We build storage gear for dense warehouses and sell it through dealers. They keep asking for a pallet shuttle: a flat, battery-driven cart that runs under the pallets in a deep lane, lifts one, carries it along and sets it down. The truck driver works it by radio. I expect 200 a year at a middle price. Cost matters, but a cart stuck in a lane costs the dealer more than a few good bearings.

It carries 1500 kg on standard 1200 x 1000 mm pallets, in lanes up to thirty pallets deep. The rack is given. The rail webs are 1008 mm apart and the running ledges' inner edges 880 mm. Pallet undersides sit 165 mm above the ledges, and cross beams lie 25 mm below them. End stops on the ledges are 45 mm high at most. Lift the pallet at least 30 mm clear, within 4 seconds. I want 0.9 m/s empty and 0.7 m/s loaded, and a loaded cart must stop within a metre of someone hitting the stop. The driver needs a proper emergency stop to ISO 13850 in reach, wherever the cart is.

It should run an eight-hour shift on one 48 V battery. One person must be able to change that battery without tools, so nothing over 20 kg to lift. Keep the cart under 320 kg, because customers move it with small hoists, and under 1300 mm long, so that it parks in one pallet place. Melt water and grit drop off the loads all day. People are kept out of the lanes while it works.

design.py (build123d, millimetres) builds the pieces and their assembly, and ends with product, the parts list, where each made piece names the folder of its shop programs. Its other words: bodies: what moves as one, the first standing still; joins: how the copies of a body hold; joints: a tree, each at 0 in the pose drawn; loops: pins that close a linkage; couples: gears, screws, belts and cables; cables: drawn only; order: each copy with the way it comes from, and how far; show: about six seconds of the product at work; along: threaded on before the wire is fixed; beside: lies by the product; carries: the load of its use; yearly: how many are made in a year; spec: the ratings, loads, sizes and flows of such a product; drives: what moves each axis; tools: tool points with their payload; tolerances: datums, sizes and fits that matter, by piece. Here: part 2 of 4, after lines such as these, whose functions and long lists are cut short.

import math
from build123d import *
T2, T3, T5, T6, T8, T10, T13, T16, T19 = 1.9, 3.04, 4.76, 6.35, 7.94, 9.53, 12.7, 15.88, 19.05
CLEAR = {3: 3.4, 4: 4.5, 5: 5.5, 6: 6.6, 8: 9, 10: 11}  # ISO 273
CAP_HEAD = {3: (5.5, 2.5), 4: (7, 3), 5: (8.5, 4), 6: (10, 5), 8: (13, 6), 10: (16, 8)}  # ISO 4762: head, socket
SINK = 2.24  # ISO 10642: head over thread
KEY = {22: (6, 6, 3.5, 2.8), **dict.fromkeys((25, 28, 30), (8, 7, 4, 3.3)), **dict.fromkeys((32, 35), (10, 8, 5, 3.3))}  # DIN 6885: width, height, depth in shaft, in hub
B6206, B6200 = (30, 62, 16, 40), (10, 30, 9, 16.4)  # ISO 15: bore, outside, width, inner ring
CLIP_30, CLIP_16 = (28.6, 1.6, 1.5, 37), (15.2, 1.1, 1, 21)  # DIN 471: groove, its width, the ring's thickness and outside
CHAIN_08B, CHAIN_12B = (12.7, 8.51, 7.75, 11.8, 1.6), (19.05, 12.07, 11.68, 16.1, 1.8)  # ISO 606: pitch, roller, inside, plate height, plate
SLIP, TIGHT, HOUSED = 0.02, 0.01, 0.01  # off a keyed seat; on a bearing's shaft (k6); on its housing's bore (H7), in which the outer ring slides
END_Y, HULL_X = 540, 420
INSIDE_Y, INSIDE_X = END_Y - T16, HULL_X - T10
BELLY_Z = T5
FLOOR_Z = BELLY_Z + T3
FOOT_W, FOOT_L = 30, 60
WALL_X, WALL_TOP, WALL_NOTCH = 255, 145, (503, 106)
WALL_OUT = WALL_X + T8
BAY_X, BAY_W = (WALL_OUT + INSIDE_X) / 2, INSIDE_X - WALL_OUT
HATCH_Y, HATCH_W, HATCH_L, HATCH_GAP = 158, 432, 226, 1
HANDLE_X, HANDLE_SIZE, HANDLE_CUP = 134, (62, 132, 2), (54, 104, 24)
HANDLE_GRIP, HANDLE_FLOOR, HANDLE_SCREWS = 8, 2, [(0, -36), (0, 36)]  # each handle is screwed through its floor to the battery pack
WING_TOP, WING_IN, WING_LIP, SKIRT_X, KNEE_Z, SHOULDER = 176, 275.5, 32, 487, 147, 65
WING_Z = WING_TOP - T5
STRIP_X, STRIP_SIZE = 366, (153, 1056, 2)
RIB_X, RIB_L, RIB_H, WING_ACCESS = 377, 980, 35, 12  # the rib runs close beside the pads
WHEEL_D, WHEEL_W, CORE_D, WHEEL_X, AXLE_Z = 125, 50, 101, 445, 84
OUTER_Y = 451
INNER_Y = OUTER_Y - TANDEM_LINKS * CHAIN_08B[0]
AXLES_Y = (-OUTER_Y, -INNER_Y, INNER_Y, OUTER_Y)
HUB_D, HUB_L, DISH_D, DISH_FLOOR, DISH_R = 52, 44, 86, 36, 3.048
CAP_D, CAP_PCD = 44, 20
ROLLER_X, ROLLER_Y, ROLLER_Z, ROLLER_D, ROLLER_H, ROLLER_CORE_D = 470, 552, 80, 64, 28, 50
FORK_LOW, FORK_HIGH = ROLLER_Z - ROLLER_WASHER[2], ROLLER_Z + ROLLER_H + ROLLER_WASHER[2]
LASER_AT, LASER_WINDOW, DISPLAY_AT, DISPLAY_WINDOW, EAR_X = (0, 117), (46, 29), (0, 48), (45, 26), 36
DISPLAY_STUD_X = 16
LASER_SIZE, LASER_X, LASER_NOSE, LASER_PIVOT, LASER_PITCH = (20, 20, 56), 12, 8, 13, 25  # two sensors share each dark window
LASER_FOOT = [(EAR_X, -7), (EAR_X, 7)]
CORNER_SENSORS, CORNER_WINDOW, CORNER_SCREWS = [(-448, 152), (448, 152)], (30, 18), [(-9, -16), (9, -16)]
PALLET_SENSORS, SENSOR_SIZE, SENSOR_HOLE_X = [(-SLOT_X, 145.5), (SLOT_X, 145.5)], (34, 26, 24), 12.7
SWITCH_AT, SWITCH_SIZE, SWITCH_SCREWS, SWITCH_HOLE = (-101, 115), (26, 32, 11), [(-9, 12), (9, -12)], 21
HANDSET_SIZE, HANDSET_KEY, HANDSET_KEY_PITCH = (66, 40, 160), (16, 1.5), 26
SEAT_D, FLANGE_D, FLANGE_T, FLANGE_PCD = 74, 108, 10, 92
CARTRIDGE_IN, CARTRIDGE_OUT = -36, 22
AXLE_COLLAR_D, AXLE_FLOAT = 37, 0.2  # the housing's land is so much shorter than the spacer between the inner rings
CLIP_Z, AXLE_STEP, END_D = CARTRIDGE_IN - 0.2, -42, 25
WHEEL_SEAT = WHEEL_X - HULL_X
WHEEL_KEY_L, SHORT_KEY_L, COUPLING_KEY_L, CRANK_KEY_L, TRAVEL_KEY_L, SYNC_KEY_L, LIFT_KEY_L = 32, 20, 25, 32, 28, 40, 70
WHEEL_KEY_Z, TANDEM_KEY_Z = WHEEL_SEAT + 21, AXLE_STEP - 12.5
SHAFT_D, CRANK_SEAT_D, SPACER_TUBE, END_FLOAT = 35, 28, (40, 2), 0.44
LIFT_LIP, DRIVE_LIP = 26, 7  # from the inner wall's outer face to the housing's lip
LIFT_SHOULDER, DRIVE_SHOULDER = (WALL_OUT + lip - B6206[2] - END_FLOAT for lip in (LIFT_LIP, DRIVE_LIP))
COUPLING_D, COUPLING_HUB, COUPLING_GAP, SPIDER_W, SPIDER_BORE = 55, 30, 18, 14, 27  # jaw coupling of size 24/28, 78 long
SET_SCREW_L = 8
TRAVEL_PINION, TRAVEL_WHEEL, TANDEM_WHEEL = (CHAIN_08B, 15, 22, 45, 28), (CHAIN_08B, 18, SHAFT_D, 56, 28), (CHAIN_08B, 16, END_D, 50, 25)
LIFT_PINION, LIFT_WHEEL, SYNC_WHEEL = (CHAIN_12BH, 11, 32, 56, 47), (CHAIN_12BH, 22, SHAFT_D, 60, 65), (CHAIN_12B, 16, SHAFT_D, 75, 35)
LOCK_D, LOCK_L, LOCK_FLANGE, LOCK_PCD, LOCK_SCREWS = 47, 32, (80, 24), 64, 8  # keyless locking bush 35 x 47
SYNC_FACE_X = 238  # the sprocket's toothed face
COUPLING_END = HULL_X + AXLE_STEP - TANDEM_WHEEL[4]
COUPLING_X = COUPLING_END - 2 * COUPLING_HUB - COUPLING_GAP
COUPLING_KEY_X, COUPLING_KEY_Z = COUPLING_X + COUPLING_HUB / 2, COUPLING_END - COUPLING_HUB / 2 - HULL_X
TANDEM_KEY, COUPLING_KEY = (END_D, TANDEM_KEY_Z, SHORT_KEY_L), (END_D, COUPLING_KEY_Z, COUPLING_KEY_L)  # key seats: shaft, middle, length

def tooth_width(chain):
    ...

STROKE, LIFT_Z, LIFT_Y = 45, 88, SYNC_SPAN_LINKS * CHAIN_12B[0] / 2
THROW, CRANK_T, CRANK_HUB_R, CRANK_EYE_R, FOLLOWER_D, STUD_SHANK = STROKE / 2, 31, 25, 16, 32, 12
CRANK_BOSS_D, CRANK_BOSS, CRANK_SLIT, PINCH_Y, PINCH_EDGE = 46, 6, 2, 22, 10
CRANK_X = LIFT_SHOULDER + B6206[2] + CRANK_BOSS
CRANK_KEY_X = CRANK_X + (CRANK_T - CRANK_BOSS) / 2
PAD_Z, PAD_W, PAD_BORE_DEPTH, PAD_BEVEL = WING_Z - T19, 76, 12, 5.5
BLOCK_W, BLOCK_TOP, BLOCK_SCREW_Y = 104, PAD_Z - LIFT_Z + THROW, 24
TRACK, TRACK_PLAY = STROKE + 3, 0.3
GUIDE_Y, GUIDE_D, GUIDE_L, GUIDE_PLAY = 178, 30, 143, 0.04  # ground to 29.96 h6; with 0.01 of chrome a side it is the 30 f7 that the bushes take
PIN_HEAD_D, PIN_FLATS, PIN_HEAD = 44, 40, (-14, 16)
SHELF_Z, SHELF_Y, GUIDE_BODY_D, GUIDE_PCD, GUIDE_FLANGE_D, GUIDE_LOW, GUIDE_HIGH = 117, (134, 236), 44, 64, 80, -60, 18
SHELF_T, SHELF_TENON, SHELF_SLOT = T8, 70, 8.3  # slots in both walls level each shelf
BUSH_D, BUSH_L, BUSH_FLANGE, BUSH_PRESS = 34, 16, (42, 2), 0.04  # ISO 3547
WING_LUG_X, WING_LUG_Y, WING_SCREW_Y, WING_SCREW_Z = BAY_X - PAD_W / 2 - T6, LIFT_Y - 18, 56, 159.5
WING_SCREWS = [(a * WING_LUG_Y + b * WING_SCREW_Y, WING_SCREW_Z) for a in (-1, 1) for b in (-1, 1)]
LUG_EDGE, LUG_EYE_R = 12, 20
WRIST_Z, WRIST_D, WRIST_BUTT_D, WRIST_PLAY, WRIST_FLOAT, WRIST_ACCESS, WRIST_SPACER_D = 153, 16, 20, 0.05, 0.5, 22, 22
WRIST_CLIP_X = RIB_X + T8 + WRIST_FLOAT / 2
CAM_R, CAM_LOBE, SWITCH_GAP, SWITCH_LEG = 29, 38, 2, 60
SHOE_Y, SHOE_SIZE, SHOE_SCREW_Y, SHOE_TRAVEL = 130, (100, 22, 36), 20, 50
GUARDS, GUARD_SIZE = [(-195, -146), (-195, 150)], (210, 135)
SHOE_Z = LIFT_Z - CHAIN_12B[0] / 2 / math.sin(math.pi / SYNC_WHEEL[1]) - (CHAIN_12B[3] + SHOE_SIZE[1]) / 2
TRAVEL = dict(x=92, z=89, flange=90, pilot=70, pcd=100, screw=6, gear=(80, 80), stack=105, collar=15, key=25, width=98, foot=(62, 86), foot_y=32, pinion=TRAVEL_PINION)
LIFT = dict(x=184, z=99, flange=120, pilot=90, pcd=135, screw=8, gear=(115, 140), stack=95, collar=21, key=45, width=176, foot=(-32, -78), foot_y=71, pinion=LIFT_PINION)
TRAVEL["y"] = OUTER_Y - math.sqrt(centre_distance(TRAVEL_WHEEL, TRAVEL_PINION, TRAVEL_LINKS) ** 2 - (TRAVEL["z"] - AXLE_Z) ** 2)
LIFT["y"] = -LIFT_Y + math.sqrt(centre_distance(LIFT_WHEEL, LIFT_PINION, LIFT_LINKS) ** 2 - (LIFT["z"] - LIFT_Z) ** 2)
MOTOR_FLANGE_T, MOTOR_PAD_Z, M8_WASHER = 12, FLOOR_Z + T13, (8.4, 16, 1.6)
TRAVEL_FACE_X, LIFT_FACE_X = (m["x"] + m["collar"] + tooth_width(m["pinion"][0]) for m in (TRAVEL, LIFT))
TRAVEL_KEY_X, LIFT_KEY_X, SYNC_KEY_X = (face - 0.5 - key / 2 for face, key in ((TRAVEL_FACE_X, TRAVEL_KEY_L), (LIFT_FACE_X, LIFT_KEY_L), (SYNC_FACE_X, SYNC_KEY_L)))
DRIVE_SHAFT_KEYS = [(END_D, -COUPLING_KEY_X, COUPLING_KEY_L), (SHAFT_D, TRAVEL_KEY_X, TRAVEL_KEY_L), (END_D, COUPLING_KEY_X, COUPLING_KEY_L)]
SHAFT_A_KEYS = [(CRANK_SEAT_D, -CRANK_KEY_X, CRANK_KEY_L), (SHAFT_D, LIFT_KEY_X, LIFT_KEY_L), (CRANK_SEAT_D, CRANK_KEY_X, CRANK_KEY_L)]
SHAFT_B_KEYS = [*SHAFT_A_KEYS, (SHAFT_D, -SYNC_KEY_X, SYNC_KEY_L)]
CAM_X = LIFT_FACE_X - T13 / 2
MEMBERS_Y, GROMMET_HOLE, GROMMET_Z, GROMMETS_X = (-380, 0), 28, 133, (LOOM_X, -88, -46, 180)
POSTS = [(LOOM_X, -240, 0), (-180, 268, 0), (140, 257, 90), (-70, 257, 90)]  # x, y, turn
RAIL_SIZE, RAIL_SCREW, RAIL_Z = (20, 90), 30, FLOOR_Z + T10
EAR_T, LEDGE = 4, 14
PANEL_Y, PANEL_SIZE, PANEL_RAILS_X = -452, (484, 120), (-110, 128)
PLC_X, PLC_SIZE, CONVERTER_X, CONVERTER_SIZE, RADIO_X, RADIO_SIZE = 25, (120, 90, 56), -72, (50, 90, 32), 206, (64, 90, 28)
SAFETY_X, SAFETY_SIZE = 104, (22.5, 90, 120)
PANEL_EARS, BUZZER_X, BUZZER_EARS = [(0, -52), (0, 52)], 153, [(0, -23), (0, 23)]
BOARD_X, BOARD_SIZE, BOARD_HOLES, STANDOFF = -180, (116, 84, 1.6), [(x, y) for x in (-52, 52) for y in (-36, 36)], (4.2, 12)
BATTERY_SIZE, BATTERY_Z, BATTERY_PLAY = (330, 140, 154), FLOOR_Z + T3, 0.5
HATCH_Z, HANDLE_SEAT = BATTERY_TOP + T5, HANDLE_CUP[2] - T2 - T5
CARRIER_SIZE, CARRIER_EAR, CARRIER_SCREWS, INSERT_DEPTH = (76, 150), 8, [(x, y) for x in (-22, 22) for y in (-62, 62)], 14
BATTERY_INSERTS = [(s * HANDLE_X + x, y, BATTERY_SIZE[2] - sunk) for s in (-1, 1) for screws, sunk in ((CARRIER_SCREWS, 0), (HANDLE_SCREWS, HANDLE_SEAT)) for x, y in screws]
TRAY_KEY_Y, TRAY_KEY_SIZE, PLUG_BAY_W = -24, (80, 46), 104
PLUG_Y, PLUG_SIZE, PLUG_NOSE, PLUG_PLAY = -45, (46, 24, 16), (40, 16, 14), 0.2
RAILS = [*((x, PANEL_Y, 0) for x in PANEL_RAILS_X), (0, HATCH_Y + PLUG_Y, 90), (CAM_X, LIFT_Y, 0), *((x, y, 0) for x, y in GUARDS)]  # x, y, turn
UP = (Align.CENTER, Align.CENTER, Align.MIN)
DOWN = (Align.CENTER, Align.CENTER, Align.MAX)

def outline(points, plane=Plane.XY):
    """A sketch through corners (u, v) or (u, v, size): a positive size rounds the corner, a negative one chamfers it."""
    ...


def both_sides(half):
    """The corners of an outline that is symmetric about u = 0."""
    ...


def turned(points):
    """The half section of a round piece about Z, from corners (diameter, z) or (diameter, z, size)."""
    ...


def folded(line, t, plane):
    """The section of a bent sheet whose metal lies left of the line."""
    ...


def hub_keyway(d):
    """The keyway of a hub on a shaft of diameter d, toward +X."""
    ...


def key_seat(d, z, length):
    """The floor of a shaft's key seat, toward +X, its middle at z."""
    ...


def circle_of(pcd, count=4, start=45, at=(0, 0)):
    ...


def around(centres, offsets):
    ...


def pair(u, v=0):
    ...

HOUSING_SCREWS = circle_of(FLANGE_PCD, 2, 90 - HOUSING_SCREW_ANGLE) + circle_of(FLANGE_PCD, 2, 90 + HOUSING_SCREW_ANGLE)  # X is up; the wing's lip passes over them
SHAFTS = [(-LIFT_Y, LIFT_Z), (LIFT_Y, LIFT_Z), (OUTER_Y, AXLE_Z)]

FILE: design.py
def make_laser_bracket():
    """Z = 0 lies on the end plate, the origin in the middle of the window. The sensor is aimed along the slot, and clamped."""
    cheek = LASER_X + LASER_SIZE[0] / 2
    with BuildPart() as part:
        extrude(folded([(cheek, LASER_PIVOT + LASER_PITCH + 8), (cheek, 0), (EAR_X + 8, 0)], T2, Plane.XZ), 14, both=True)
        with Locations(*LASER_FOOT):
            Hole(CLEAR[4] / 2)
        with BuildSketch(Plane.YZ.offset(cheek)):
            with Locations((0, LASER_PIVOT)):
                Circle(CLEAR[4] / 2)
            with Locations((0, LASER_PIVOT + LASER_PITCH)):
                SlotOverall(15, 5.2)
        extrude(amount=T2, mode=Mode.SUBTRACT)
    return part.part


PANEL_TAPS = around([(PLC_X, 0), (SAFETY_X, 0), (CONVERTER_X, 0), (RADIO_X, 0)], PANEL_EARS) + around([(BUZZER_X, 0)], BUZZER_EARS)


def make_control_plate():
    with BuildPart() as part:
        with BuildSketch():
            RectangleRounded(*PANEL_SIZE, 5)
        extrude(amount=T5)
        with Locations(*[(x, s * RAIL_SCREW) for x in PANEL_RAILS_X for s in (-1, 1)]):
            Hole(CLEAR[6] / 2)
        for places, d in ((PANEL_TAPS, 4), (around([(BOARD_X, 0)], BOARD_HOLES), STANDOFF[0]), ([(BUZZER_X, 0)], 28)):
            with Locations(*places):
                Hole(d / 2)
    return part.part


def make_display_clamp():
    with BuildPart() as part:
        with BuildSketch():
            RectangleRounded(DISPLAY_WINDOW[0] + 16, 12, 3)
        extrude(amount=T3)
        with Locations(*pair(DISPLAY_STUD_X)):
            Hole(CLEAR[4] / 2)
    return part.part


def make_interface_board():
    with BuildPart() as part:
        Box(*BOARD_SIZE, align=UP)
        with Locations(*BOARD_HOLES):
            Hole(3.2 / 2)
    return part.part


# ---------------------------------------------------------------- Axles and cross shafts


def make_axle_housing():
    seat, width = B6206[1] + HOUSED, B6206[2]
    with BuildPart() as part:
        revolve(turned([(seat, CARTRIDGE_IN, -1), (SEAT_D - 0.04, CARTRIDGE_IN, -1), (SEAT_D - 0.04, 0), (FLANGE_D, 0), (FLANGE_D, FLANGE_T, -1), (SEAT_D, FLANGE_T, 1),
                        (SEAT_D, CARTRIDGE_OUT, -1), (seat, CARTRIDGE_OUT, -1), (seat, CARTRIDGE_OUT - width), (seat - 7, CARTRIDGE_OUT - width),
                        (seat - 7, CARTRIDGE_IN + width + AXLE_FLOAT), (seat, CARTRIDGE_IN + width + AXLE_FLOAT)]), Axis.Z)
        with Locations(*circle_of(FLANGE_PCD)):
            Hole(CLEAR[8] / 2)
    return part.part


def make_sleeve(bore, outside, length):
    with BuildPart() as part:
        revolve(turned([(bore, 0, -0.5), (outside, 0, -0.3), (outside, length, -0.3), (bore, length, -0.5)]), Axis.Z)
    return part.part


def make_axle_spacer():
    """The inboard bearing is pressed up to it by its inner ring, so that no force passes the balls."""
    return make_sleeve(B6206[0] + 0.3, AXLE_COLLAR_D, CARTRIDGE_OUT - CARTRIDGE_IN - 2 * B6206[2])


def clip_groove(d, clip, z):
    """The corners of a circlip's groove that begins at z."""
    return [(d, z), (clip[0], z), (clip[0], z + clip[1]), (d, z + clip[1])]


def make_axle(keys):
    """keys: the key seats of its 25 mm inner end; an idler has none. The groove takes a circlip DIN 471, 30 x 1.5."""
    d, tip = B6206[0], WHEEL_SEAT + HUB_L - 0.5
    end = min((z - length / 2 - 2.5 for _, z, length in keys), default=AXLE_STEP)
    inner_end = [(END_D - SLIP, end, -1), (END_D - SLIP, AXLE_STEP, 0.8)] if keys else []
    with BuildPart() as part:
        revolve(turned([(0, end), *inner_end, (d + TIGHT, AXLE_STEP, -0.7), *clip_groove(d + TIGHT, CLIP_30, CLIP_Z - CLIP_30[1]),
                        (d + TIGHT, CARTRIDGE_OUT, 0.8), (AXLE_COLLAR_D, CARTRIDGE_OUT), (AXLE_COLLAR_D, WHEEL_SEAT), (d - SLIP, WHEEL_SEAT, 0.8), (d - SLIP, tip, -0.7), (0, tip)]), Axis.Z)
        extrude(key_seat(d, WHEEL_KEY_Z, WHEEL_KEY_L), d, mode=Mode.SUBTRACT)
        for key in keys:
            extrude(key_seat(*key), d, mode=Mode.SUBTRACT)
        with Locations((0, 0, tip)), PolarLocations(CAP_PCD / 2, 3, 60):
            Hole(5 / 2, 15)
    return part.part


def make_idler_axle():
    return make_axle([])


def make_tandem_axle():
    return make_axle([TANDEM_KEY])


def make_drive_axle():
    return make_axle([TANDEM_KEY, COUPLING_KEY])


def make_cross_shaft(shoulder, stub, keys):
    """Its bearings are pressed up to the shoulders; stub: the corners from there to the end."""
    end = [(SHAFT_D - SLIP, shoulder, -0.5), (B6206[0] + TIGHT, shoulder, 0.8), *stub]
    with BuildPart() as part:
        revolve(turned([*end, *((p[0], -p[1], *p[2:]) for p in reversed(end))]), Axis.Z)
        for key in keys:
            extrude(key_seat(*key), SHAFT_D, mode=Mode.SUBTRACT)
    return part.part


def make_drive_shaft():
    d, tip = END_D - SLIP, COUPLING_X + COUPLING_HUB
    return make_cross_shaft(DRIVE_SHOULDER, [(B6206[0] + TIGHT, COUPLING_X, -0.7), (d, COUPLING_X, 0.8), (d, tip, -1), (0, tip)], DRIVE_SHAFT_KEYS)


def make_lift_shaft(keys):
    d, step, tip = CRANK_SEAT_D - SLIP, CRANK_X - CRANK_BOSS, CRANK_X + CRANK_T - 0.5
    return make_cross_shaft(LIFT_SHOULDER, [(B6206[0] + TIGHT, step - 1), (d, step + 0.5, 2), (d, tip, -1), (0, tip)], keys)


def make_lift_shaft_a():
    """Plain where the locking bush grips."""
    return make_lift_shaft(SHAFT_A_KEYS)


def make_lift_shaft_b():
    return make_lift_shaft(SHAFT_B_KEYS)


def make_spacer(length):
    """A tube between a bearing and a sprocket, which sets the chain's line."""
    d, wall = SPACER_TUBE
    with BuildPart() as part:
        Cylinder(d / 2, length, align=UP)
        Hole(d / 2 - wall)
    return part.part


def make_travel_spacer():
    return make_spacer(DRIVE_SHOULDER - TRAVEL_FACE_X)


def make_lift_spacer():
    return make_spacer(LIFT_SHOULDER - LIFT_FACE_X)


def make_sync_spacer():
    return make_spacer(LIFT_SHOULDER - SYNC_FACE_X)


def make_shaft_housing():
    """Slides over its bearing, which is on the lift shaft by then."""
    seat, mouth = B6206[1] + HOUSED, LIFT_LIP - B6206[2] - 1
    with BuildPart() as part:
        revolve(turned([(seat + 1, -7, -0.5), (SEAT_D - 0.04, -7, -1), (SEAT_D - 0.04, 0), (FLANGE_D, 0), (FLANGE_D, FLANGE_T, -1), (SEAT_D, FLANGE_T, 1),
                        (SEAT_D, LIFT_LIP + 4, -1), (seat - 7, LIFT_LIP + 4), (seat - 7, LIFT_LIP), (seat, LIFT_LIP), (seat, mouth), (seat + 1, mouth - 2)]), Axis.Z)
        with Locations(*HOUSING_SCREWS):
            Hole(CLEAR[8] / 2)
    return part.part


def make_drive_housing():
    """Holds the drive shaft's bearing in the plane of the wall, which leaves the side bay to the coupling."""
    seat, mouth = B6206[1] + HOUSED, DRIVE_LIP - B6206[2] - 2
    with BuildPart() as part:
        revolve(turned([(seat, mouth, -1), (SEAT_D - 0.04, mouth, -1), (SEAT_D - 0.04, 0), (FLANGE_D, 0), (FLANGE_D, FLANGE_T, -1),
                        (seat - 7, FLANGE_T), (seat - 7, DRIVE_LIP), (seat, DRIVE_LIP)]), Axis.Z)
        with Locations(*HOUSING_SCREWS):
            Hole(CLEAR[8] / 2)
    return part.part


# ---------------------------------------------------------------- Lift


def crank_outline():
    ear, eye = PINCH_Y + PINCH_EDGE, -THROW - CRANK_EYE_R
    return outline([(CRANK_HUB_R, -CRANK_HUB_R, 20), (CRANK_HUB_R, ear, 1.5), (-22, ear, 3), (eye, 9, 12), (eye, -9, 12), (-14, -CRANK_HUB_R, 20)])


def make_crank():
    """The keyway lies toward +X, the follower's seat opposite: 12 H7 for its shank, then M12 x 1.5.
    The boss stops on the bearing's inner ring, and an M10 screw across the slit clamps the hub on its shaft."""
    with BuildPart() as part:
        extrude(crank_outline(), CRANK_T)
        Cylinder(CRANK_BOSS_D / 2, CRANK_BOSS, align=DOWN)
        with Locations(Location((0, 0, -CRANK_BOSS), (180, 0, 0))):
            CounterSinkHole(CRANK_SEAT_D / 2, CRANK_SEAT_D / 2 + 1, counter_sink_angle=90)
        with Locations((-THROW, 0)):
            Hole(12 / 2)
        extrude(hub_keyway(CRANK_SEAT_D), CRANK_T, both=True, mode=Mode.SUBTRACT)
        Box(CRANK_SLIT, PINCH_Y + PINCH_EDGE, 2 * CRANK_T, align=(Align.CENTER, Align.MIN, Align.CENTER), mode=Mode.SUBTRACT)
        with Locations(Plane((CRANK_HUB_R, PINCH_Y, CRANK_T / 2), z_dir=(1, 0, 0))):
            CounterBoreHole(10 / 2, CLEAR[10] / 2, CRANK_HUB_R)
    return part.part


def make_lift_block(stock=0):
    """About the follower at bottom dead centre; the follower rolls on the roof of the slot."""
    with BuildPart() as part:
        extrude(outline(both_sides([(BLOCK_W / 2, -29, 16), (BLOCK_W / 2, 36, 10), (BLOCK_SCREW_Y + 13, BLOCK_TOP - 10, 10), (BLOCK_SCREW_Y + 13, BLOCK_TOP + stock)])), T19)
        with BuildSketch():
            with Locations((0, -TRACK_PLAY / 2)):
                SlotCenterToCenter(TRACK, FOLLOWER_D + TRACK_PLAY - 2 * stock)
        extrude(amount=T19, mode=Mode.SUBTRACT)
        with Locations(*[Plane((x, BLOCK_TOP, T19 / 2), z_dir=(0, 1, 0)) for x in (-BLOCK_SCREW_Y, BLOCK_SCREW_Y)]):
            Hole(8 / 2, 19)
    return part.part


def make_wing_pad():
    """Spreads a lift block's push under the wing. The origin is over the block."""
    middle, half = WING_LUG_Y - LIFT_Y, WING_SCREW_Y + LUG_EDGE
    with BuildPart() as part:
        extrude(outline(both_sides([(PAD_W / 2, middle - half, 6), (PAD_W / 2, middle + half, 6)])), T19)
        for s in (-1, 1):  # room for the lug's weld
            bevel = [(s * (PAD_W / 2 + 1), T19 - PAD_BEVEL - 1), (s * (PAD_W / 2 + 1), T19), (s * (PAD_W / 2 - PAD_BEVEL), T19)]
            extrude(outline(bevel, Plane.XZ), 2 * half, both=True, mode=Mode.SUBTRACT)
        with Locations((0, -BLOCK_SCREW_Y, T19), (0, BLOCK_SCREW_Y, T19)):
            CounterBoreHole(CLEAR[8] / 2, 15 / 2, PAD_BORE_DEPTH)
        with Locations(*[Plane((s * PAD_W / 2, y - LIFT_Y, z - PAD_Z), z_dir=(s, 0, 0)) for s in (-1, 1) for y, z in WING_SCREWS if y > 0]):  # both sides, for either wing
            Hole(6 / 2, 14)
    return part.part


def make_wing_lug():
    """Takes a pad's screws, and forms a fork with the rib for the wrist pin. Both eyes are reamed in line after welding."""
    top, end, pin, eye = WING_Z - WING_SCREW_Z, WING_SCREW_Y + LUG_EDGE, GUIDE_Y - WING_LUG_Y, WRIST_Z - WING_SCREW_Z
    with BuildPart() as part:
        extrude(outline([(end, top), (end, -11, 4), (pin + 60, -11, 10), (pin + LUG_EYE_R, eye - LUG_EYE_R, 10), (pin - LUG_EYE_R, eye - LUG_EYE_R, 10),
                         (pin - 60, 0, 4), (pin - 60, top)]), T6)
        with Locations(*pair(WING_SCREW_Y)):
            Hole(7 / 2)
        with Locations((pin, eye)):
            Hole(WRIST_BUTT_D / 2)
    return part.part


def make_wing_rib():
    with BuildPart() as part:
        extrude(outline(both_sides([(RIB_L / 2 - 80, -RIB_H, 10), (RIB_L / 2, -12, 3), (RIB_L / 2, 0)])), T8)
        with Locations(*pair(GUIDE_Y, WRIST_Z - WING_Z)):
            Hole(WRIST_D / 2)
    return part.part


def make_guide_pin(stock=0):
    """About its wrist pin, which lies along X: the wing is held against rolling, but may pitch as its two cranks lead it."""
    d, (under, top) = GUIDE_D - GUIDE_PLAY + 2 * stock, PIN_HEAD
    with BuildPart() as part:
        revolve(turned([(0, -GUIDE_L), (d - 2 - 2 * stock, -GUIDE_L), (d, 2 + 2 * stock - GUIDE_L), (d, under, 2), (PIN_HEAD_D, under, -0.5), (PIN_HEAD_D, top, -1), (0, top)]), Axis.Z)
        with Locations(*pair(PIN_FLATS / 2 + 2)):
            Box(4, PIN_HEAD_D, 2 * top, mode=Mode.SUBTRACT)
        with Locations(*[Plane((s * PIN_FLATS / 2, 0, 0), z_dir=(s, 0, 0)) for s in (-1, 1)]):
            CounterSinkHole(WRIST_D / 2, WRIST_D / 2 + 0.8, counter_sink_angle=90)
    return part.part


def make_wrist_pin():
    """Z = 0 is the guide pin's axis. Head, spacer and rib lie between its shoulder and its circlip; the butt is free to slide in the lug."""
    d, butt, shoulder = WRIST_D - WRIST_PLAY, WRIST_BUTT_D - WRIST_PLAY, -PIN_FLATS / 2
    start, groove = WING_LUG_X - 3 - BAY_X, WRIST_CLIP_X - BAY_X
    with BuildPart() as part:
        revolve(turned([(0, start), (butt, start, -1), (butt, shoulder, -0.3), (d, shoulder, 0.8), *clip_groove(d, CLIP_16, groove), (d, groove + 5, -1), (0, groove + 5)]), Axis.Z)
    return part.part


def make_wrist_spacer():
    return make_sleeve(WRIST_D + 0.3, WRIST_SPACER_D, RIB_X - WRIST_FLOAT / 2 - BAY_X - PIN_FLATS / 2)


def make_guide_housing():
    with BuildPart() as part:
        revolve(turned([(BUSH_D, GUIDE_LOW, -0.7), (GUIDE_BODY_D, GUIDE_LOW, -1), (GUIDE_BODY_D, 0), (GUIDE_FLANGE_D, 0), (GUIDE_FLANGE_D, FLANGE_T, -1),
                        (GUIDE_BODY_D, FLANGE_T, 1), (GUIDE_BODY_D, GUIDE_HIGH, -1), (BUSH_D, GUIDE_HIGH, -0.7)]), Axis.Z)
        with Locations(*circle_of(GUIDE_PCD)):
            Hole(8 / 2)
    return part.part


def make_switch_cam():
    with BuildPart() as part:
        with BuildSketch():
            Circle(CAM_LOBE)
            Rectangle(20, CAM_LOBE + 1, align=(Align.CENTER, Align.MIN), mode=Mode.INTERSECT)
            Circle(CAM_R)
            Circle((SHAFT_D + 0.3) / 2, mode=Mode.SUBTRACT)
            Rectangle(SHAFT_D / 2 + KEY[SHAFT_D][3], KEY[SHAFT_D][0] + 0.3, align=(Align.MIN, Align.CENTER), mode=Mode.SUBTRACT)
        extrude(amount=T13)
        with Locations(Plane((CAM_R, 0, T13 / 2), z_dir=(1, 0, 0))):
            Hole(6 / 2, CAM_R)
    return part.part


def make_switch_bracket():
    height = LIFT_Z - RAIL_Z
    with BuildPart() as part:
        extrude(folded(both_sides([(-SWITCH_LEG, height + 15), (-SWITCH_LEG, 0)]), T3, Plane.YZ), 14, both=True)
        with Locations((0, -RAIL_SCREW), (0, RAIL_SCREW)):
            Hole(CLEAR[5] / 2)
        with Locations(Plane((0, 0, height), z_dir=(0, 1, 0))):
            Hole(12.4 / 2)
    return part.part


def make_chain_guard():
    """Keeps the loom, and a hand in the battery bay, off the sync chain."""
    length, height = GUARD_SIZE
    edge = RAIL_SIZE[0] / 2
    with BuildPart() as part:
        extrude(folded([(-edge - T2, height), (-edge - T2, 0), (edge, 0)], T2, Plane.XZ), length / 2, both=True)
        with Locations((0, -RAIL_SCREW), (0, RAIL_SCREW)):
            Hole(CLEAR[5] / 2)
    return part.part


def make_tension_shoe():
    """Lifts the sync chain's slack run; its travel takes up 12 mm of chain."""
    length, height, width = SHOE_SIZE
    with BuildPart() as part:
        extrude(outline(both_sides([(length / 2, -height / 2, 3), (length / 2, height / 2 - 10, 3), (length / 2 - 22, height / 2, 40)])), width)
        with Locations(*pair(SHOE_SCREW_Y)):
            Cylinder(8 / 2, 26, align=UP, mode=Mode.SUBTRACT)
    return part.part


# ---------------------------------------------------------------- Bought: fasteners


def make_screw(head, d, length, socket):
    """head: the corners from the shank round to the rim of the top face."""
    top = head[-1][1]
    with BuildPart() as part:
        revolve(turned([(0, -length), (d, -length, -min(0.12 * d, 0.6)), *head, (0, top)]), Axis.Z)
        with BuildSketch(Plane.XY.offset(top)):
            RegularPolygon(socket / 2, 6, major_radius=False)
        extrude(amount=-0.45 * d, mode=Mode.SUBTRACT)
    return part.part


def make_cap_screw(d, length):
    head, socket = CAP_HEAD[d]
    return make_screw([(d, 0), (head, 0), (head, d, -0.08 * d)], d, length, socket)


def make_button_screw(d, length):
    return make_screw([(d, 0), (1.9 * d, 0), (1.9 * d, 0.08 * d), (1.72 * d, 0.22 * d), (0.8 * d, 0.55 * d)], d, length, (d + 1) / 2)


def make_countersunk_screw(d, length):
    return make_screw([(d, -(SINK - 1) * d / 2), (SINK * d, 0)], d, length, d - 2)


def make_set_screw(d, length):
    return make_screw([(d, 0)], d, length, d / 2)


def make_nut(d, flats, height, collar=0):
    with BuildPart() as part:
        with BuildSketch():
            RegularPolygon(flats / 2, 6, major_radius=False)
        extrude(amount=height)
        if collar:
            revolve(turned([(0, height), (flats - 1, height), (flats - 3.2, height + collar), (0, height + collar)]), Axis.Z)
        Hole(d / 2)
    return part.part


def make_washer(bore, outside, thickness):
    with BuildPart() as part:
        Cylinder(outside / 2, thickness, align=UP)
        Hole(bore / 2)
    return part.part


# ---------------------------------------------------------------- Bought: fittings of the end faces and the hatch


def make_buffer():
    with BuildPart() as part:
        with BuildSketch(Plane.XZ):
            with BuildLine():
                Polyline((0, 46), (0, -14), (4, -14), (4, 0), (17.5, 0), (17.5, 3))
                ThreePointArc((17.5, 3), (14.5, 23), (8, 41))
                ThreePointArc((8, 41), (4.7, 44.6), (0, 46))
            make_face()
        revolve(axis=Axis.Z)
    return part.part


def make_handle():
    w, length, depth = HANDLE_CUP
    with BuildPart() as part:
        with BuildSketch():
            RectangleRounded(*HANDLE_SIZE[:2], 3)
        extrude(amount=HANDLE_SIZE[2])
        chamfer(part.faces().sort_by(Axis.Z)[-1].edges(), 1)
        with BuildSketch():
            RectangleRounded(w, length, 3)
        extrude(amount=-depth)
        Box(w - 4, length - 4, depth - HANDLE_FLOOR, align=DOWN, mode=Mode.SUBTRACT)
        with BuildSketch():
            RectangleRounded(w - 4 - 2 * HANDLE_GRIP, length - 4, 2)
        extrude(amount=HANDLE_SIZE[2], mode=Mode.SUBTRACT)
        with Locations(*HANDLE_SCREWS):
            Hole(CLEAR[5] / 2)
    return part.part


BUTTON_BODY = [(0, -34), (16, -34), (16, -18), (19, -18), (19, 0), (23, 0)]


def make_button():
    with BuildPart() as part:
        revolve(turned([*BUTTON_BODY, (23, 3.5, -1), (18, 3.5), (18, 2.5), (17, 2.5), (17, 4, -0.5), (0, 4)]), Axis.Z)
    return part.part


def make_mushroom_button():
    with BuildPart() as part:
        revolve(turned([*BUTTON_BODY, (23, 4), (14, 4), (14, 9), (30, 9), (30, 18, 5), (0, 18)]), Axis.Z)
    return part.part


def make_handset():
    """The radio's transmitter. The operator's emergency stop stands on its yellow end face, Z = 0"""
    w, h, length = HANDSET_SIZE
    with BuildPart() as part:
        with BuildSketch():
            RectangleRounded(w, h, 10)
        extrude(amount=-length)
        fillet(part.edges().filter_by(Plane.XY), 3)
        revolve(turned([*BUTTON_BODY[:-1], (0, 0)]), Axis.Z, mode=Mode.SUBTRACT)
        with Locations(Plane((0, h / 2, -length / 2), x_dir=(1, 0, 0), z_dir=(0, 1, 0))), GridLocations(HANDSET_KEY_PITCH, HANDSET_KEY_PITCH, 2, 4):
            Cylinder(HANDSET_KEY[0] / 2, HANDSET_KEY[1], align=UP)
    return part.part


def make_main_switch():
    w, h, depth = SWITCH_SIZE
    with BuildPart() as part:
        with BuildSketch():
            RectangleRounded(w, h, 3)
        extrude(amount=depth)
        extrude(outline([(-8, depth), (8, depth), (8, depth + 3), (-8, depth + 0.5)], Plane.YZ), 6, both=True)
        Cylinder(10, 26, align=DOWN)
        with Locations(*[(x, y, depth) for x, y in SWITCH_SCREWS]):
            CounterBoreHole(CLEAR[3] / 2, 3, 4)
    return part.part


def make_antenna():
    """An elbow whip on its SMA bulkhead socket."""
    with BuildPart() as part:
        revolve(turned([(0, -14), (6.35, -14), (6.35, 0), (10, 0), (10, 6), (8, 6), (8, 15), (0, 15)]), Axis.Z)
        revolve(outline([(-98, 15), (-98, 19.5, 3), (6, 20.5, 2), (6, 15)], Plane.XZ), Axis((0, 0, 15), (1, 0, 0)))
    return part.part


def make_display():
    """A panel meter for a 45 x 26 cut-out; Z = 0 is the back of its bezel."""
    w, h = DISPLAY_WINDOW
    with BuildPart() as part:
        Box(w + 3, h + 3, 2.5, align=UP)
        chamfer(part.faces().sort_by(Axis.Z)[-1].edges(), 1.5)
        Box(w - 0.8, h - 0.8, T16 - 0.5, align=DOWN)
        with Locations(*pair(DISPLAY_STUD_X)):
            Cylinder(4 / 2, T16 + 8, align=DOWN)
    return part.part


def make_laser_sensor():
    """Looks along -Z. The origin lies on the first of its two cross threads."""
    with BuildPart() as part:
        with BuildSketch(Plane.XY.offset(-LASER_PIVOT - LASER_NOSE)):
            RectangleRounded(*LASER_SIZE[:2], 1)
        extrude(amount=LASER_SIZE[2])
        with Locations(Plane.YZ), Locations((0, 0), (0, LASER_PITCH)):
            Hole(4 / 2)
    return part.part

def make_corner_sensor():
    w, h = CORNER_WINDOW[0] - 1.5, CORNER_WINDOW[1] - 1.5
    with BuildPart() as part:
        with BuildSketch(Plane.XY.offset(-18)):
            RectangleRounded(w, h, 1)
        extrude(amount=18 + T16 - 2.5)
        with Locations((0, -14)):
            Box(w - 2, 14, EAR_T, align=DOWN)
        with Locations(*CORNER_SCREWS):
            Hole(CLEAR[3] / 2)
    return part.part


# ---------------------------------------------------------------- Bought: bearings and drives


def raceway(ring, width):
    """The inner ring's groove, in which the balls run."""
    return [(ring, 0.27 * width), (ring - 0.3 * width, width / 2, 0.3 * width), (ring, 0.73 * width)]


def make_inner_ring(size):
    bore, _, width, ring = size
    with BuildPart() as part:
        revolve(turned([(bore, 0, -bore / 30), (ring, 0), *raceway(ring, width), (ring, width), (bore, width, -bore / 30)]), Axis.Z)
    return part.part


def make_outer_ring(size):
    _, outside, width, ring = size
    lip = 0.84 * outside
    with BuildPart() as part:
        revolve(turned([(ring + 0.1, 0.5), (lip, 0.5), (lip, 0), (outside, 0, -0.6), (outside, width, -0.6), (lip, width), (lip, width - 0.5),
                        (ring + 0.1, width - 0.5), *reversed(raceway(ring + 0.1, width))]), Axis.Z)
    return part.part


def make_guide_bush():
    flange, t = BUSH_FLANGE
    with BuildPart() as part:
        revolve(turned([(GUIDE_D, t - BUSH_L, -0.3), (BUSH_D + BUSH_PRESS, t - BUSH_L, -0.6), (BUSH_D + BUSH_PRESS, 0), (flange, 0), (flange, t), (GUIDE_D, t, t)]), Axis.Z)
    return part.part


def make_circlip(clip):
    groove, _, thickness, outside = clip
    with BuildPart() as part:
        with BuildSketch():
            Circle(outside / 2)
            Circle(groove / 2, mode=Mode.SUBTRACT)
            Rectangle(outside, groove / 7, align=(Align.MAX, Align.CENTER), mode=Mode.SUBTRACT)
            with PolarLocations((groove + outside) / 4, 2, 164, 64):
                Circle((outside - groove) / 8, mode=Mode.SUBTRACT)
        extrude(amount=-thickness)
    return part.part


def make_key(d, length):
    """DIN 6885 A, lying in its seat on a shaft about Z."""
    with BuildPart() as part:
        extrude(key_seat(d, 0, length), KEY[d][1])
    return part.part


def key_top(d):
    return d / 2 - KEY[d][2] + KEY[d][1]


def pitch_radius(sprocket):
    return sprocket[0][0] / 2 / math.sin(math.pi / sprocket[1])


def make_sprocket(sprocket, keyway=True):
    """Finished bore; keyway and set screw lie toward +X. Z = 0 is the toothed face; the hub lies below."""
    chain, teeth, bore, hub, length = sprocket
    radius, seat = pitch_radius(sprocket), chain[1] / 2 + 0.05
    width, neck = tooth_width(chain), math.floor(chain[0] / math.tan(math.pi / teeth) - chain[3] - 1)
    gap = [Vector(radius + u * seat, v * seat) for u, v in ((0.45, -1.42), (-0.5, -0.866), (-1, 0), (-0.5, 0.866), (0.45, 1.42))]
    with BuildPart() as part:
        with BuildSketch():
            with BuildLine():
                for k in range(teeth):
                    a, b, c, d, e = (p.rotate(Axis.Z, 360 * k / teeth) for p in gap)
                    Line(a, b)
                    ThreePointArc(b, c, d)
                    Polyline(d, e, a.rotate(Axis.Z, 360 / teeth))
            make_face()
        extrude(amount=-width)
        Cylinder(hub / 2, length, align=DOWN)
        if hub > neck:  # a groove for the chain's plates
            revolve(turned([(neck, -width), (hub, -width), (hub, -width - 9), (neck, -width - 9)]), Axis.Z, mode=Mode.SUBTRACT)
        CounterSinkHole(bore / 2, bore / 2 + 1, counter_sink_angle=90)
        if keyway:
            extrude(hub_keyway(bore), -length, mode=Mode.SUBTRACT)
            with Locations(Plane((hub / 2, 0, 9 - length), z_dir=(1, 0, 0))):
                Hole(6 / 2, hub / 2)
    return part.part


def make_locking_bush():
    """Eight M6 screws draw two slit cones together, which grip shaft and hub at any angle. Z = 0 is its end in the hub; one solid"""
    (flange, thickness), (head, socket) = LOCK_FLANGE, CAP_HEAD[6]
    face = LOCK_L + thickness
    with BuildPart() as part:
        revolve(turned([(SHAFT_D - SLIP, 0, -0.5), (LOCK_D, 0, -0.5), (LOCK_D, LOCK_L), (flange, LOCK_L, -0.5), (flange, face, -1), (SHAFT_D - SLIP, face, -1)]), Axis.Z)
        Box(flange, 1.5, face, align=(Align.MIN, Align.CENTER, Align.MIN), mode=Mode.SUBTRACT)
        with BuildSketch(Plane.XY.offset(face)):
            with PolarLocations(LOCK_PCD / 2, LOCK_SCREWS, 180 / LOCK_SCREWS):
                Circle(head / 2)
                RegularPolygon(socket / 2, 6, major_radius=False, mode=Mode.SUBTRACT)
        extrude(amount=6)
    return part.part


def chain_pins(wheel, pinion, centre):
    """The pins of a chain round a wheel at the origin and a pinion at centre, and the angle at which the pinion meshes."""
    r1, r2, c = pitch_radius(wheel), pitch_radius(pinion), Vector(centre)
    toward, spread = math.degrees(math.atan2(c.Y, c.X)), math.degrees(math.acos((r1 - r2) / c.length))
    polar = lambda r, angle: Vector(r, 0).rotate(Axis.Z, angle)
    wrap1, wrap2 = (1 - spread / 180) * wheel[1], spread / 180 * pinion[1]
    links = round(wrap1 + wrap2 + 2 * c.length * math.sin(math.radians(spread)) / wheel[0][0])
    span, on, off = (links - wrap1 - wrap2) / 2, toward + spread, toward - spread
    pins, mesh = [], 0
    for k in range(links):
        s = k + (-on * wheel[1] / 360) % 1
        if s < wrap1:
            pins.append(polar(r1, on + s * 360 / wheel[1]))
        elif s < wrap1 + span:
            pins.append(polar(r1, off) + (c + polar(r2 - r1, off)) * ((s - wrap1) / span))
        elif s < links - span:
            mesh = off + (s - wrap1 - span) * 360 / pinion[1]
            pins.append(c + polar(r2, mesh))
        else:
            pins.append(polar(r1, on) + (c + polar(r2 - r1, on)) * ((links - s) / span))
    return pins, mesh % (360 / pinion[1])


TRAVEL_CHAIN = (TRAVEL_WHEEL, TRAVEL_PINION, (TRAVEL["z"] - AXLE_Z, OUTER_Y - TRAVEL["y"]))
TANDEM_CHAIN = (TANDEM_WHEEL, TANDEM_WHEEL, (0, OUTER_Y - INNER_Y))
LIFT_CHAIN = (LIFT_WHEEL, LIFT_PINION, (LIFT["z"] - LIFT_Z, -LIFT_Y - LIFT["y"]))
SYNC_CHAIN = (SYNC_WHEEL, SYNC_WHEEL, (0, 2 * LIFT_Y))


def make_chain(wheel, pinion, centre):
    _, roller, inside, height, plate = wheel[0]
    pins = chain_pins(wheel, pinion, centre)[0]
    links = list(zip(pins, pins[1:] + pins[:1]))
    with BuildPart() as part:
        with Locations(*pins):
            Cylinder(roller / 2, inside)
        for layer in (0, 1):
            low = inside / 2 + layer * plate
            with BuildSketch(Plane.XY.offset(low), Plane.XY.offset(-low - plate)):
                with Locations(*[Location((a + b) / 2, math.degrees(math.atan2((b - a).Y, (b - a).X))) for a, b in links[layer::2]]):
                    SlotCenterToCenter(wheel[0][0], height - 1.5 * layer)
            extrude(amount=plate)
    return part.part


def coupling_jaws(start):
    with BuildSketch() as sketch:
        with PolarLocations(0, 4, start):
            Polygon((0, 0), (COUPLING_D, -11), (COUPLING_D, 11), align=None)
        Circle(19, mode=Mode.SUBTRACT)
    return sketch.sketch


def make_coupling_hub():
    with BuildPart() as part:
        extrude(coupling_jaws(22.5), COUPLING_HUB + (COUPLING_GAP + SPIDER_W) / 2)
        Cylinder(COUPLING_D / 2, COUPLING_HUB + COUPLING_GAP, align=UP, mode=Mode.INTERSECT)
        Cylinder(COUPLING_D / 2, COUPLING_HUB, align=UP)
        with Locations(Rot(180, 0, 0)):
            CounterSinkHole(END_D / 2, END_D / 2 + 1, counter_sink_angle=90)
        extrude(hub_keyway(END_D), COUPLING_HUB, mode=Mode.SUBTRACT)
        with Locations(Plane((COUPLING_D / 2, 0, COUPLING_HUB / 2), z_dir=(1, 0, 0))):
            Hole(6 / 2, COUPLING_D / 2)
    return part.part


def make_coupling_spider():
    with BuildPart() as part:
        Cylinder(COUPLING_D / 2 - 0.5, SPIDER_W)
        Hole(SPIDER_BORE / 2)
        for start in (22.5, -22.5):
            extrude(coupling_jaws(start), COUPLING_GAP, both=True, mode=Mode.SUBTRACT)
    return part.part


def make_follower_stud():
    return make_screw([(12, 0), (21, 0), (21, 15.2)], 12, 25, 6)


def make_follower_roller():
    with BuildPart() as part:
        revolve(turned([(21, 0.6), (FOLLOWER_D, 0.6, -0.6), (FOLLOWER_D, 14.6, -0.6), (21, 14.6)]), Axis.Z)
    return part.part


def motor_plugs(motor):
    """How far the power, brake and encoder sockets lie behind the flange's face."""
    back = MOTOR_FLANGE_T + motor["gear"][1] + 22 + motor["stack"]
    return back - 18, back + 18, back + 48


def make_gearmotor(motor):
    """Flange, planetary stages, adapter, 80 mm servo, brake and encoder cap; the sockets stand toward +X."""
    sections = [(motor["flange"], 6, MOTOR_FLANGE_T), (motor["gear"][0], 0, motor["gear"][1]), (84, 22, 22), (80, 18, motor["stack"] - 1), (76, 17, 1), (80, 18, 35), (76, 18, 26)]
    with BuildPart() as part:
        z = 0
        for size, corner, length in sections:
            with BuildSketch(Plane.XY.offset(z)) as section:
                if corner:
                    Rectangle(size, size)
                    chamfer(section.vertices(), corner)
                else:
                    Circle(size / 2)
            extrude(amount=-length)
            z -= length
        Cylinder(motor["pilot"] / 2, 5, align=UP)
        with Locations(*[(46, 0, -back) for back in motor_plugs(motor)]):
            Box(20, 30, 16)
        Hole(motor["pinion"][2] / 2 + 5.05, 30)
        with Locations(*circle_of(motor["pcd"])):
            Hole(CLEAR[motor["screw"]] / 2, MOTOR_FLANGE_T)
    return part.part


def make_gearmotor_shaft(motor):
    d, collar = motor["pinion"][2], motor["collar"]
    tip = collar + motor["pinion"][4]
    with BuildPart() as part:
        revolve(turned([(0, -29.8), (d + 10, -29.8), (d + 10, collar), (d, collar), (d, tip, -0.5), (0, tip)]), Axis.Z)
        extrude(key_seat(d, (collar + tip) / 2, motor["key"]), KEY[d][1])
    return part.part


# ---------------------------------------------------------------- Bought: electrics


def make_unit(size, ears, fins=0, terminals=False):
    w, length, height = size
    with BuildPart() as part:
        with BuildSketch():
            RectangleRounded(w, length, 3)
        extrude(amount=height)
        with BuildSketch():
            SlotCenterPoint((0, 0), ears[1], 12)
        extrude(amount=EAR_T)
        with Locations(*ears):
            Hole(CLEAR[4] / 2)
        if fins:
            with Locations((0, 0, height)), GridLocations(8, 0, fins, 1):
                Box(4, length, 5, align=DOWN, mode=Mode.SUBTRACT)
        if terminals:
            with Locations((0, 0, height)), GridLocations(0, length, 1, 2):
                Box(w - 10, 40, LEDGE, align=DOWN, mode=Mode.SUBTRACT)
    return part.part


def make_buzzer():
    with BuildPart() as part:
        revolve(turned([(0, 0), (32, 0), (32, 20, 2), (0, 20)]), Axis.Z)
        with BuildSketch():
            SlotCenterPoint((0, 0), BUZZER_EARS[1], 12)
        extrude(amount=EAR_T)
        Cylinder(10 / 2, 5, align=UP, mode=Mode.SUBTRACT)  # sound hole
        with Locations(*BUZZER_EARS):
            Hole(CLEAR[4] / 2)
    return part.part


def plug_nose(play=0):
    """Two cut corners polarise it."""
    x, y = (size / 2 + play for size in PLUG_NOSE[:2])
    return outline(both_sides([(x, -y), (x, y, -5)]))


def make_battery():
    """Its socket looks down, in a bay that is open toward end A."""
    w, length, height = BATTERY_SIZE
    roof, back = RAIL_Z + PLUG_SIZE[2] + 1 - BATTERY_Z, TRAY_KEY_Y + T3 + 5
    bay = [(-length, 0), (back, 0), (back, TRAY_KEY_SIZE[1]), (TRAY_KEY_Y - 4, TRAY_KEY_SIZE[1]), (TRAY_KEY_Y - 4, roof), (-length, roof)]
    with BuildPart() as part:
        Box(w, length, height, align=UP)
        fillet(part.edges(), 5)
        with Locations((-HANDLE_X, 0, height), (HANDLE_X, 0, height)):
            Box(w - 2 * HANDLE_X, HANDLE_CUP[1] + 4, HANDLE_SEAT, align=DOWN, mode=Mode.SUBTRACT)  # the handle's seat
        with Locations(*BATTERY_INSERTS):
            Cylinder(5 / 2, INSERT_DEPTH, align=DOWN, mode=Mode.SUBTRACT)
        extrude(outline(bay, Plane.YZ), PLUG_BAY_W / 2, both=True, mode=Mode.SUBTRACT)
        extrude(Pos(0, PLUG_Y, roof) * plug_nose(PLUG_PLAY), PLUG_NOSE[2], mode=Mode.SUBTRACT)
    return part.part


def make_battery_plug():
    """Both poles and the data pins lie in one nose, which floats 1 mm each way in the body; one solid"""
    with BuildPart() as part:
        Box(*PLUG_SIZE, align=UP)
        with BuildSketch():
            SlotCenterToCenter(2 * RAIL_SCREW, 14)
        extrude(amount=EAR_T)
        extrude(plug_nose(), PLUG_SIZE[2] + PLUG_NOSE[2])
        chamfer(part.faces().sort_by(Axis.Z)[-1].edges(), 2)
        with Locations(*pair(RAIL_SCREW)):
            Hole(CLEAR[5] / 2)
    return part.part


def make_block_sensor(lens):
    """lens: the plane of its lens."""
    w, h, depth = SENSOR_SIZE
    with BuildPart() as part:
        with Locations((0, h / 2 - 6)):
            Box(w, h, depth, align=UP)
        with BuildSketch(lens):
            SlotOverall(26, 10)
        extrude(amount=1)
        with Locations(*pair(SENSOR_HOLE_X)):
            Hole(CLEAR[3] / 2)
    return part.part


def make_proximity_switch():
    with BuildPart() as part:
        revolve(turned([(0, 0), (12, 0, -0.5), (12, 40), (9, 40), (9, 48), (0, 48)]), Axis.Z)
    return part.part


def make_grommet(d, t):
    """Pushed into its hole until the barb springs out behind the plate."""
    with BuildPart() as part:
        revolve(turned([(d - 5, -2.5), (d + 6, -2.5, -1), (d + 6, 0), (d, 0), (d, t), (d + 2, t), (d - 1, t + 3), (d - 5, t + 3)]), Axis.Z)
    return part.part


def make_lip_plug(d):
    with BuildPart() as part:
        revolve(turned([(0, -1), (d + 1, -1), (d + 3, 0), (d, 0), (d, T5), (d + 1.5, T5), (d - 1, T5 + 3), (d - 4, T5 + 3), (d - 4, 1), (0, 1)]), Axis.Z)
    return part.part


# ---------------------------------------------------------------- Where the copies lie

TURNS = [Location(), Rot(0, 0, 180)]  # end A and the right wing; end B and the left wing
WHEELS = [(s, y, AXLE_Z) for y in AXLES_Y for s in (1, -1)]  # four idlers, two tandem wheels, two on the drive shaft
SHAFT_ENDS = [(s, y, z) for y, z in SHAFTS for s in (1, -1)]  # four at the cranks, two at the couplings
CRANKS, COUPLINGS = SHAFT_ENDS[:4], SHAFT_ENDS[4:]
SHAFT_A, SHAFT_B, DRIVE = SHAFT_ENDS[::2]
MOTORS = [(1, m["y"], m["z"]) for m in (TRAVEL, LIFT)]
ROLLERS = [Pos(a * ROLLER_X, b * ROLLER_Y, 0) for b in (-1, 1) for a in (-b, b)]
PADS = [Pos(s * BAY_X, y, PAD_Z) * TURNS[y < 0] for s, y, _ in CRANKS]
GUIDES = [Pos(s * BAY_X, math.copysign(GUIDE_Y, y), SHELF_Z) * TURNS[y < 0] for s, y, _ in CRANKS]
WRISTS = [(s, math.copysign(GUIDE_Y, y), WRIST_Z) for s, y, _ in CRANKS]
FLIP = Rot(0, 180, 0)


def axial(station, x):
    """On an axis across the cart, x out from the middle toward its side: Z points outward, X up."""
    s, y, z = station
    return Location(Plane((s * x, y, z), x_dir=(0, 0, 1), z_dir=(s, 0, 0)))


def axials(stations, *xs):
    return [axial(station, x) for station in stations for x in xs]


def facing(points, y, ends=TURNS):
    """On the end faces, y out from the middle: Z points outward, Y up."""
    return [end * Location(Plane((x, -y, z), x_dir=(1, 0, 0), z_dir=(0, -1, 0))) for end in ends for x, z in points]


def lengthwise(x, y=0, z=0):
    return Location(Plane((x, y, z), x_dir=(0, 1, 0), z_dir=(1, 0, 0)))


def on(places, points, z=0, turn=Location()):
    """The points of a pattern at height z, in each of the places."""
    return [place * Pos(u, v, z) * turn for place in places for u, v in points]


def stacked(places, *heights):
    return [place * Pos(0, 0, z) for place in places for z in heights]


def set_screws(places, bore, z):
    return [place * Location(Plane((key_top(bore) + SET_SCREW_L, 0, z), z_dir=(1, 0, 0))) for place in places]


END_A, END_B, MIDDLE = TURNS[:1], TURNS[1:], [(0, 0)]
WINDOWS = on(facing([LASER_AT], INSIDE_Y), MIDDLE, 0, FLIP)
AT = {
    "Belly plate": [Pos(0, 0, BELLY_Z)],
    "End plate": facing(MIDDLE, INSIDE_Y),
    "Side plate": [turn * lengthwise(INSIDE_X) for turn in TURNS],
    "Inner wall": [lengthwise(WALL_X), lengthwise(-WALL_OUT)],
    "Cross member": [facing(MIDDLE, -y)[0] for y in MEMBERS_Y],
    "Guide bracket": GUIDES,
    "Foot": on(TURNS, pair(HULL_X - FOOT_W / 2, FOOT_L / 2 - END_Y)),
    "Roller lug": [end * Pos(s * ROLLER_X, -ROLLER_Y, z + T5 * (s < 0)) * (FLIP if s < 0 else Location()) for end in TURNS for s in (1, -1) for z in (FORK_LOW - T5, FORK_HIGH)],
    "Mounting rail": [Pos(x, y, FLOOR_Z) * Rot(0, 0, turn) for x, y, turn in RAILS],
    "Cable post": [Pos(x, y, GROMMET_Z) * Rot(0, 0, turn) * Rot(90, 0, 0) for x, y, turn in POSTS],
    "Battery tray": [Pos(0, HATCH_Y, FLOOR_Z)],
    "Axle housing": axials(WHEELS, HULL_X),
    "Axle housing screw": on(axials(WHEELS, HULL_X), circle_of(FLANGE_PCD), FLANGE_T),
    "Axle bearing": axials(WHEELS, HULL_X + CARTRIDGE_IN, HULL_X + CARTRIDGE_OUT - B6206[2]),
    "Axle spacer": axials(WHEELS, HULL_X + CARTRIDGE_IN + B6206[2]),
    "Idler axle": axials(WHEELS[:4], HULL_X),
    "Tandem axle": axials(WHEELS[4:6], HULL_X),
    "Drive axle": axials(WHEELS[6:], HULL_X),
    "Circlip": axials(WHEELS, HULL_X + CLIP_Z),
    "Wheel key": axials(WHEELS, HULL_X + WHEEL_KEY_Z),
    "Wheel core": axials(WHEELS, WHEEL_X),
    "Wheel tyre": axials(WHEELS, WHEEL_X),
    "Wheel cap": axials(WHEELS, WHEEL_X + HUB_L),
    "Wheel cap screw": on(axials(WHEELS, WHEEL_X + HUB_L), circle_of(CAP_PCD, 3, 60), T5),
    "Tandem key": axials(WHEELS[4:], HULL_X + TANDEM_KEY_Z),
    "Tandem sprocket": axials(WHEELS[4:], HULL_X + AXLE_STEP),
    "Tandem chain": [axial(DRIVE, s * (HULL_X + AXLE_STEP - tooth_width(CHAIN_08B) / 2)) for s in (1, -1)],
    "Coupling key": axials(COUPLINGS, COUPLING_KEY_X, HULL_X + COUPLING_KEY_Z),
    "Coupling hub": [place for end in COUPLINGS for place in (axial(end, COUPLING_X), axial(end, COUPLING_END) * Rot(180, 0, 0))],
    "Coupling spider": axials(COUPLINGS, (COUPLING_X + COUPLING_END) / 2),
    "Drive shaft": [axial(DRIVE, 0)],
    "Lift shaft A": [axial(SHAFT_A, 0)],
    "Lift shaft B": [axial(SHAFT_B, 0)],
    "Shaft housing": axials(CRANKS, WALL_OUT),
    "Drive housing": axials(COUPLINGS, WALL_OUT),
    "Shaft housing screw": on(axials(SHAFT_ENDS, WALL_OUT), HOUSING_SCREWS, FLANGE_T),
    "Shaft bearing": axials(CRANKS, LIFT_SHOULDER) + axials(COUPLINGS, DRIVE_SHOULDER),
    "Shaft end key": axials(CRANKS, CRANK_KEY_X),
    "Sprocket key": axials(CRANKS[::2], LIFT_KEY_X),
    "Sync key": [axial(CRANKS[3], SYNC_KEY_X)],
    "Lift spacer": axials(CRANKS[::2], LIFT_FACE_X),
    "Sync spacer": axials(CRANKS[1::2], SYNC_FACE_X),
    "Travel spacer": [axial(DRIVE, TRAVEL_FACE_X)],
    "Travel key": [axial(DRIVE, TRAVEL_KEY_X)],
    "Travel sprocket": [axial(DRIVE, TRAVEL_FACE_X)],
    "Travel chain": [axial(DRIVE, TRAVEL_FACE_X - tooth_width(CHAIN_08B) / 2)],
    "Lift sprocket": [axial(SHAFT_A, LIFT_FACE_X)],
    "Lift chain": [axial(SHAFT_A, LIFT_FACE_X - tooth_width(CHAIN_12B) / 2)],
    "Timing sprocket": [axial(CRANKS[1], SYNC_FACE_X)],
    "Locking bush": [axial(SHAFT_A, -SYNC_FACE_X)],
    "Sync sprocket": [axial(CRANKS[3], SYNC_FACE_X)],
    "Sync chain": [axial(SHAFT_B, tooth_width(CHAIN_12B) / 2 - SYNC_FACE_X)],
    "Tension shoe": [lengthwise(-WALL_X, SHOE_Y, SHOE_Z)],
    "Shoe washer": on([lengthwise(-WALL_X, SHOE_Y, SHOE_Z)], pair(SHOE_SCREW_Y), -T8, FLIP),
    "Shoe screw": on([lengthwise(-WALL_X, SHOE_Y, SHOE_Z)], pair(SHOE_SCREW_Y), -T8 - M8_WASHER[2], FLIP),
    "Chain guard": on(END_A, GUARDS, RAIL_Z),
    "Crank": axials(CRANKS, CRANK_X),
    "Crank screw": [crank * lengthwise(CRANK_HUB_R, PINCH_Y, CRANK_T / 2) for crank in axials(CRANKS, CRANK_X)],
    "Follower stud": on(axials(CRANKS, CRANK_X), [(-THROW, 0)], CRANK_T),
    "Follower roller": on(axials(CRANKS, CRANK_X), [(-THROW, 0)], CRANK_T),
    "Lift block": [lengthwise(s * BAY_X - T19 / 2, y, z - THROW) for s, y, z in CRANKS],
    "Wing pad": PADS,
    "Block screw": on(PADS, [(0, -BLOCK_SCREW_Y), (0, BLOCK_SCREW_Y)], T19 - PAD_BORE_DEPTH),
    "Guide pin": stacked(GUIDES, WRIST_Z - SHELF_Z),
    "Wrist pin": axials(WRISTS, BAY_X),
    "Wrist spacer": axials(WRISTS, BAY_X + PIN_FLATS / 2),
    "Wrist circlip": axials(WRISTS, WRIST_CLIP_X + CLIP_16[1]),
    "Wrist plug": axials(WRISTS, WING_IN),
    "Guide housing": GUIDES,
    "Guide bush": [guide * end for guide in GUIDES for end in (Pos(0, 0, GUIDE_HIGH), Pos(0, 0, GUIDE_LOW) * FLIP)],
    "Guide screw": on(GUIDES, circle_of(GUIDE_PCD), -SHELF_T, FLIP),
    "Wing": on(TURNS, [(BAY_X, 0)], WING_TOP),
    "Wing rib": [turn * lengthwise(RIB_X, 0, WING_Z) for turn in TURNS],
    "Wing lug": [turn * place for turn in TURNS for place in (lengthwise(WING_LUG_X + T6, -WING_LUG_Y, WING_SCREW_Z) * FLIP, lengthwise(WING_LUG_X, WING_LUG_Y, WING_SCREW_Z))],
    "Wing screw": on([turn * lengthwise(WING_LUG_X) for turn in TURNS], WING_SCREWS, 0, FLIP),
    "Lip plug": on([turn * lengthwise(WING_IN) for turn in TURNS], WING_SCREWS),
    "Grip strip": on(TURNS, [(STRIP_X, 0)], WING_TOP),
    "Switch cam": [axial(SHAFT_B, CAM_X - T13 / 2)],
    "Switch bracket": [Pos(CAM_X, LIFT_Y, RAIL_Z)],
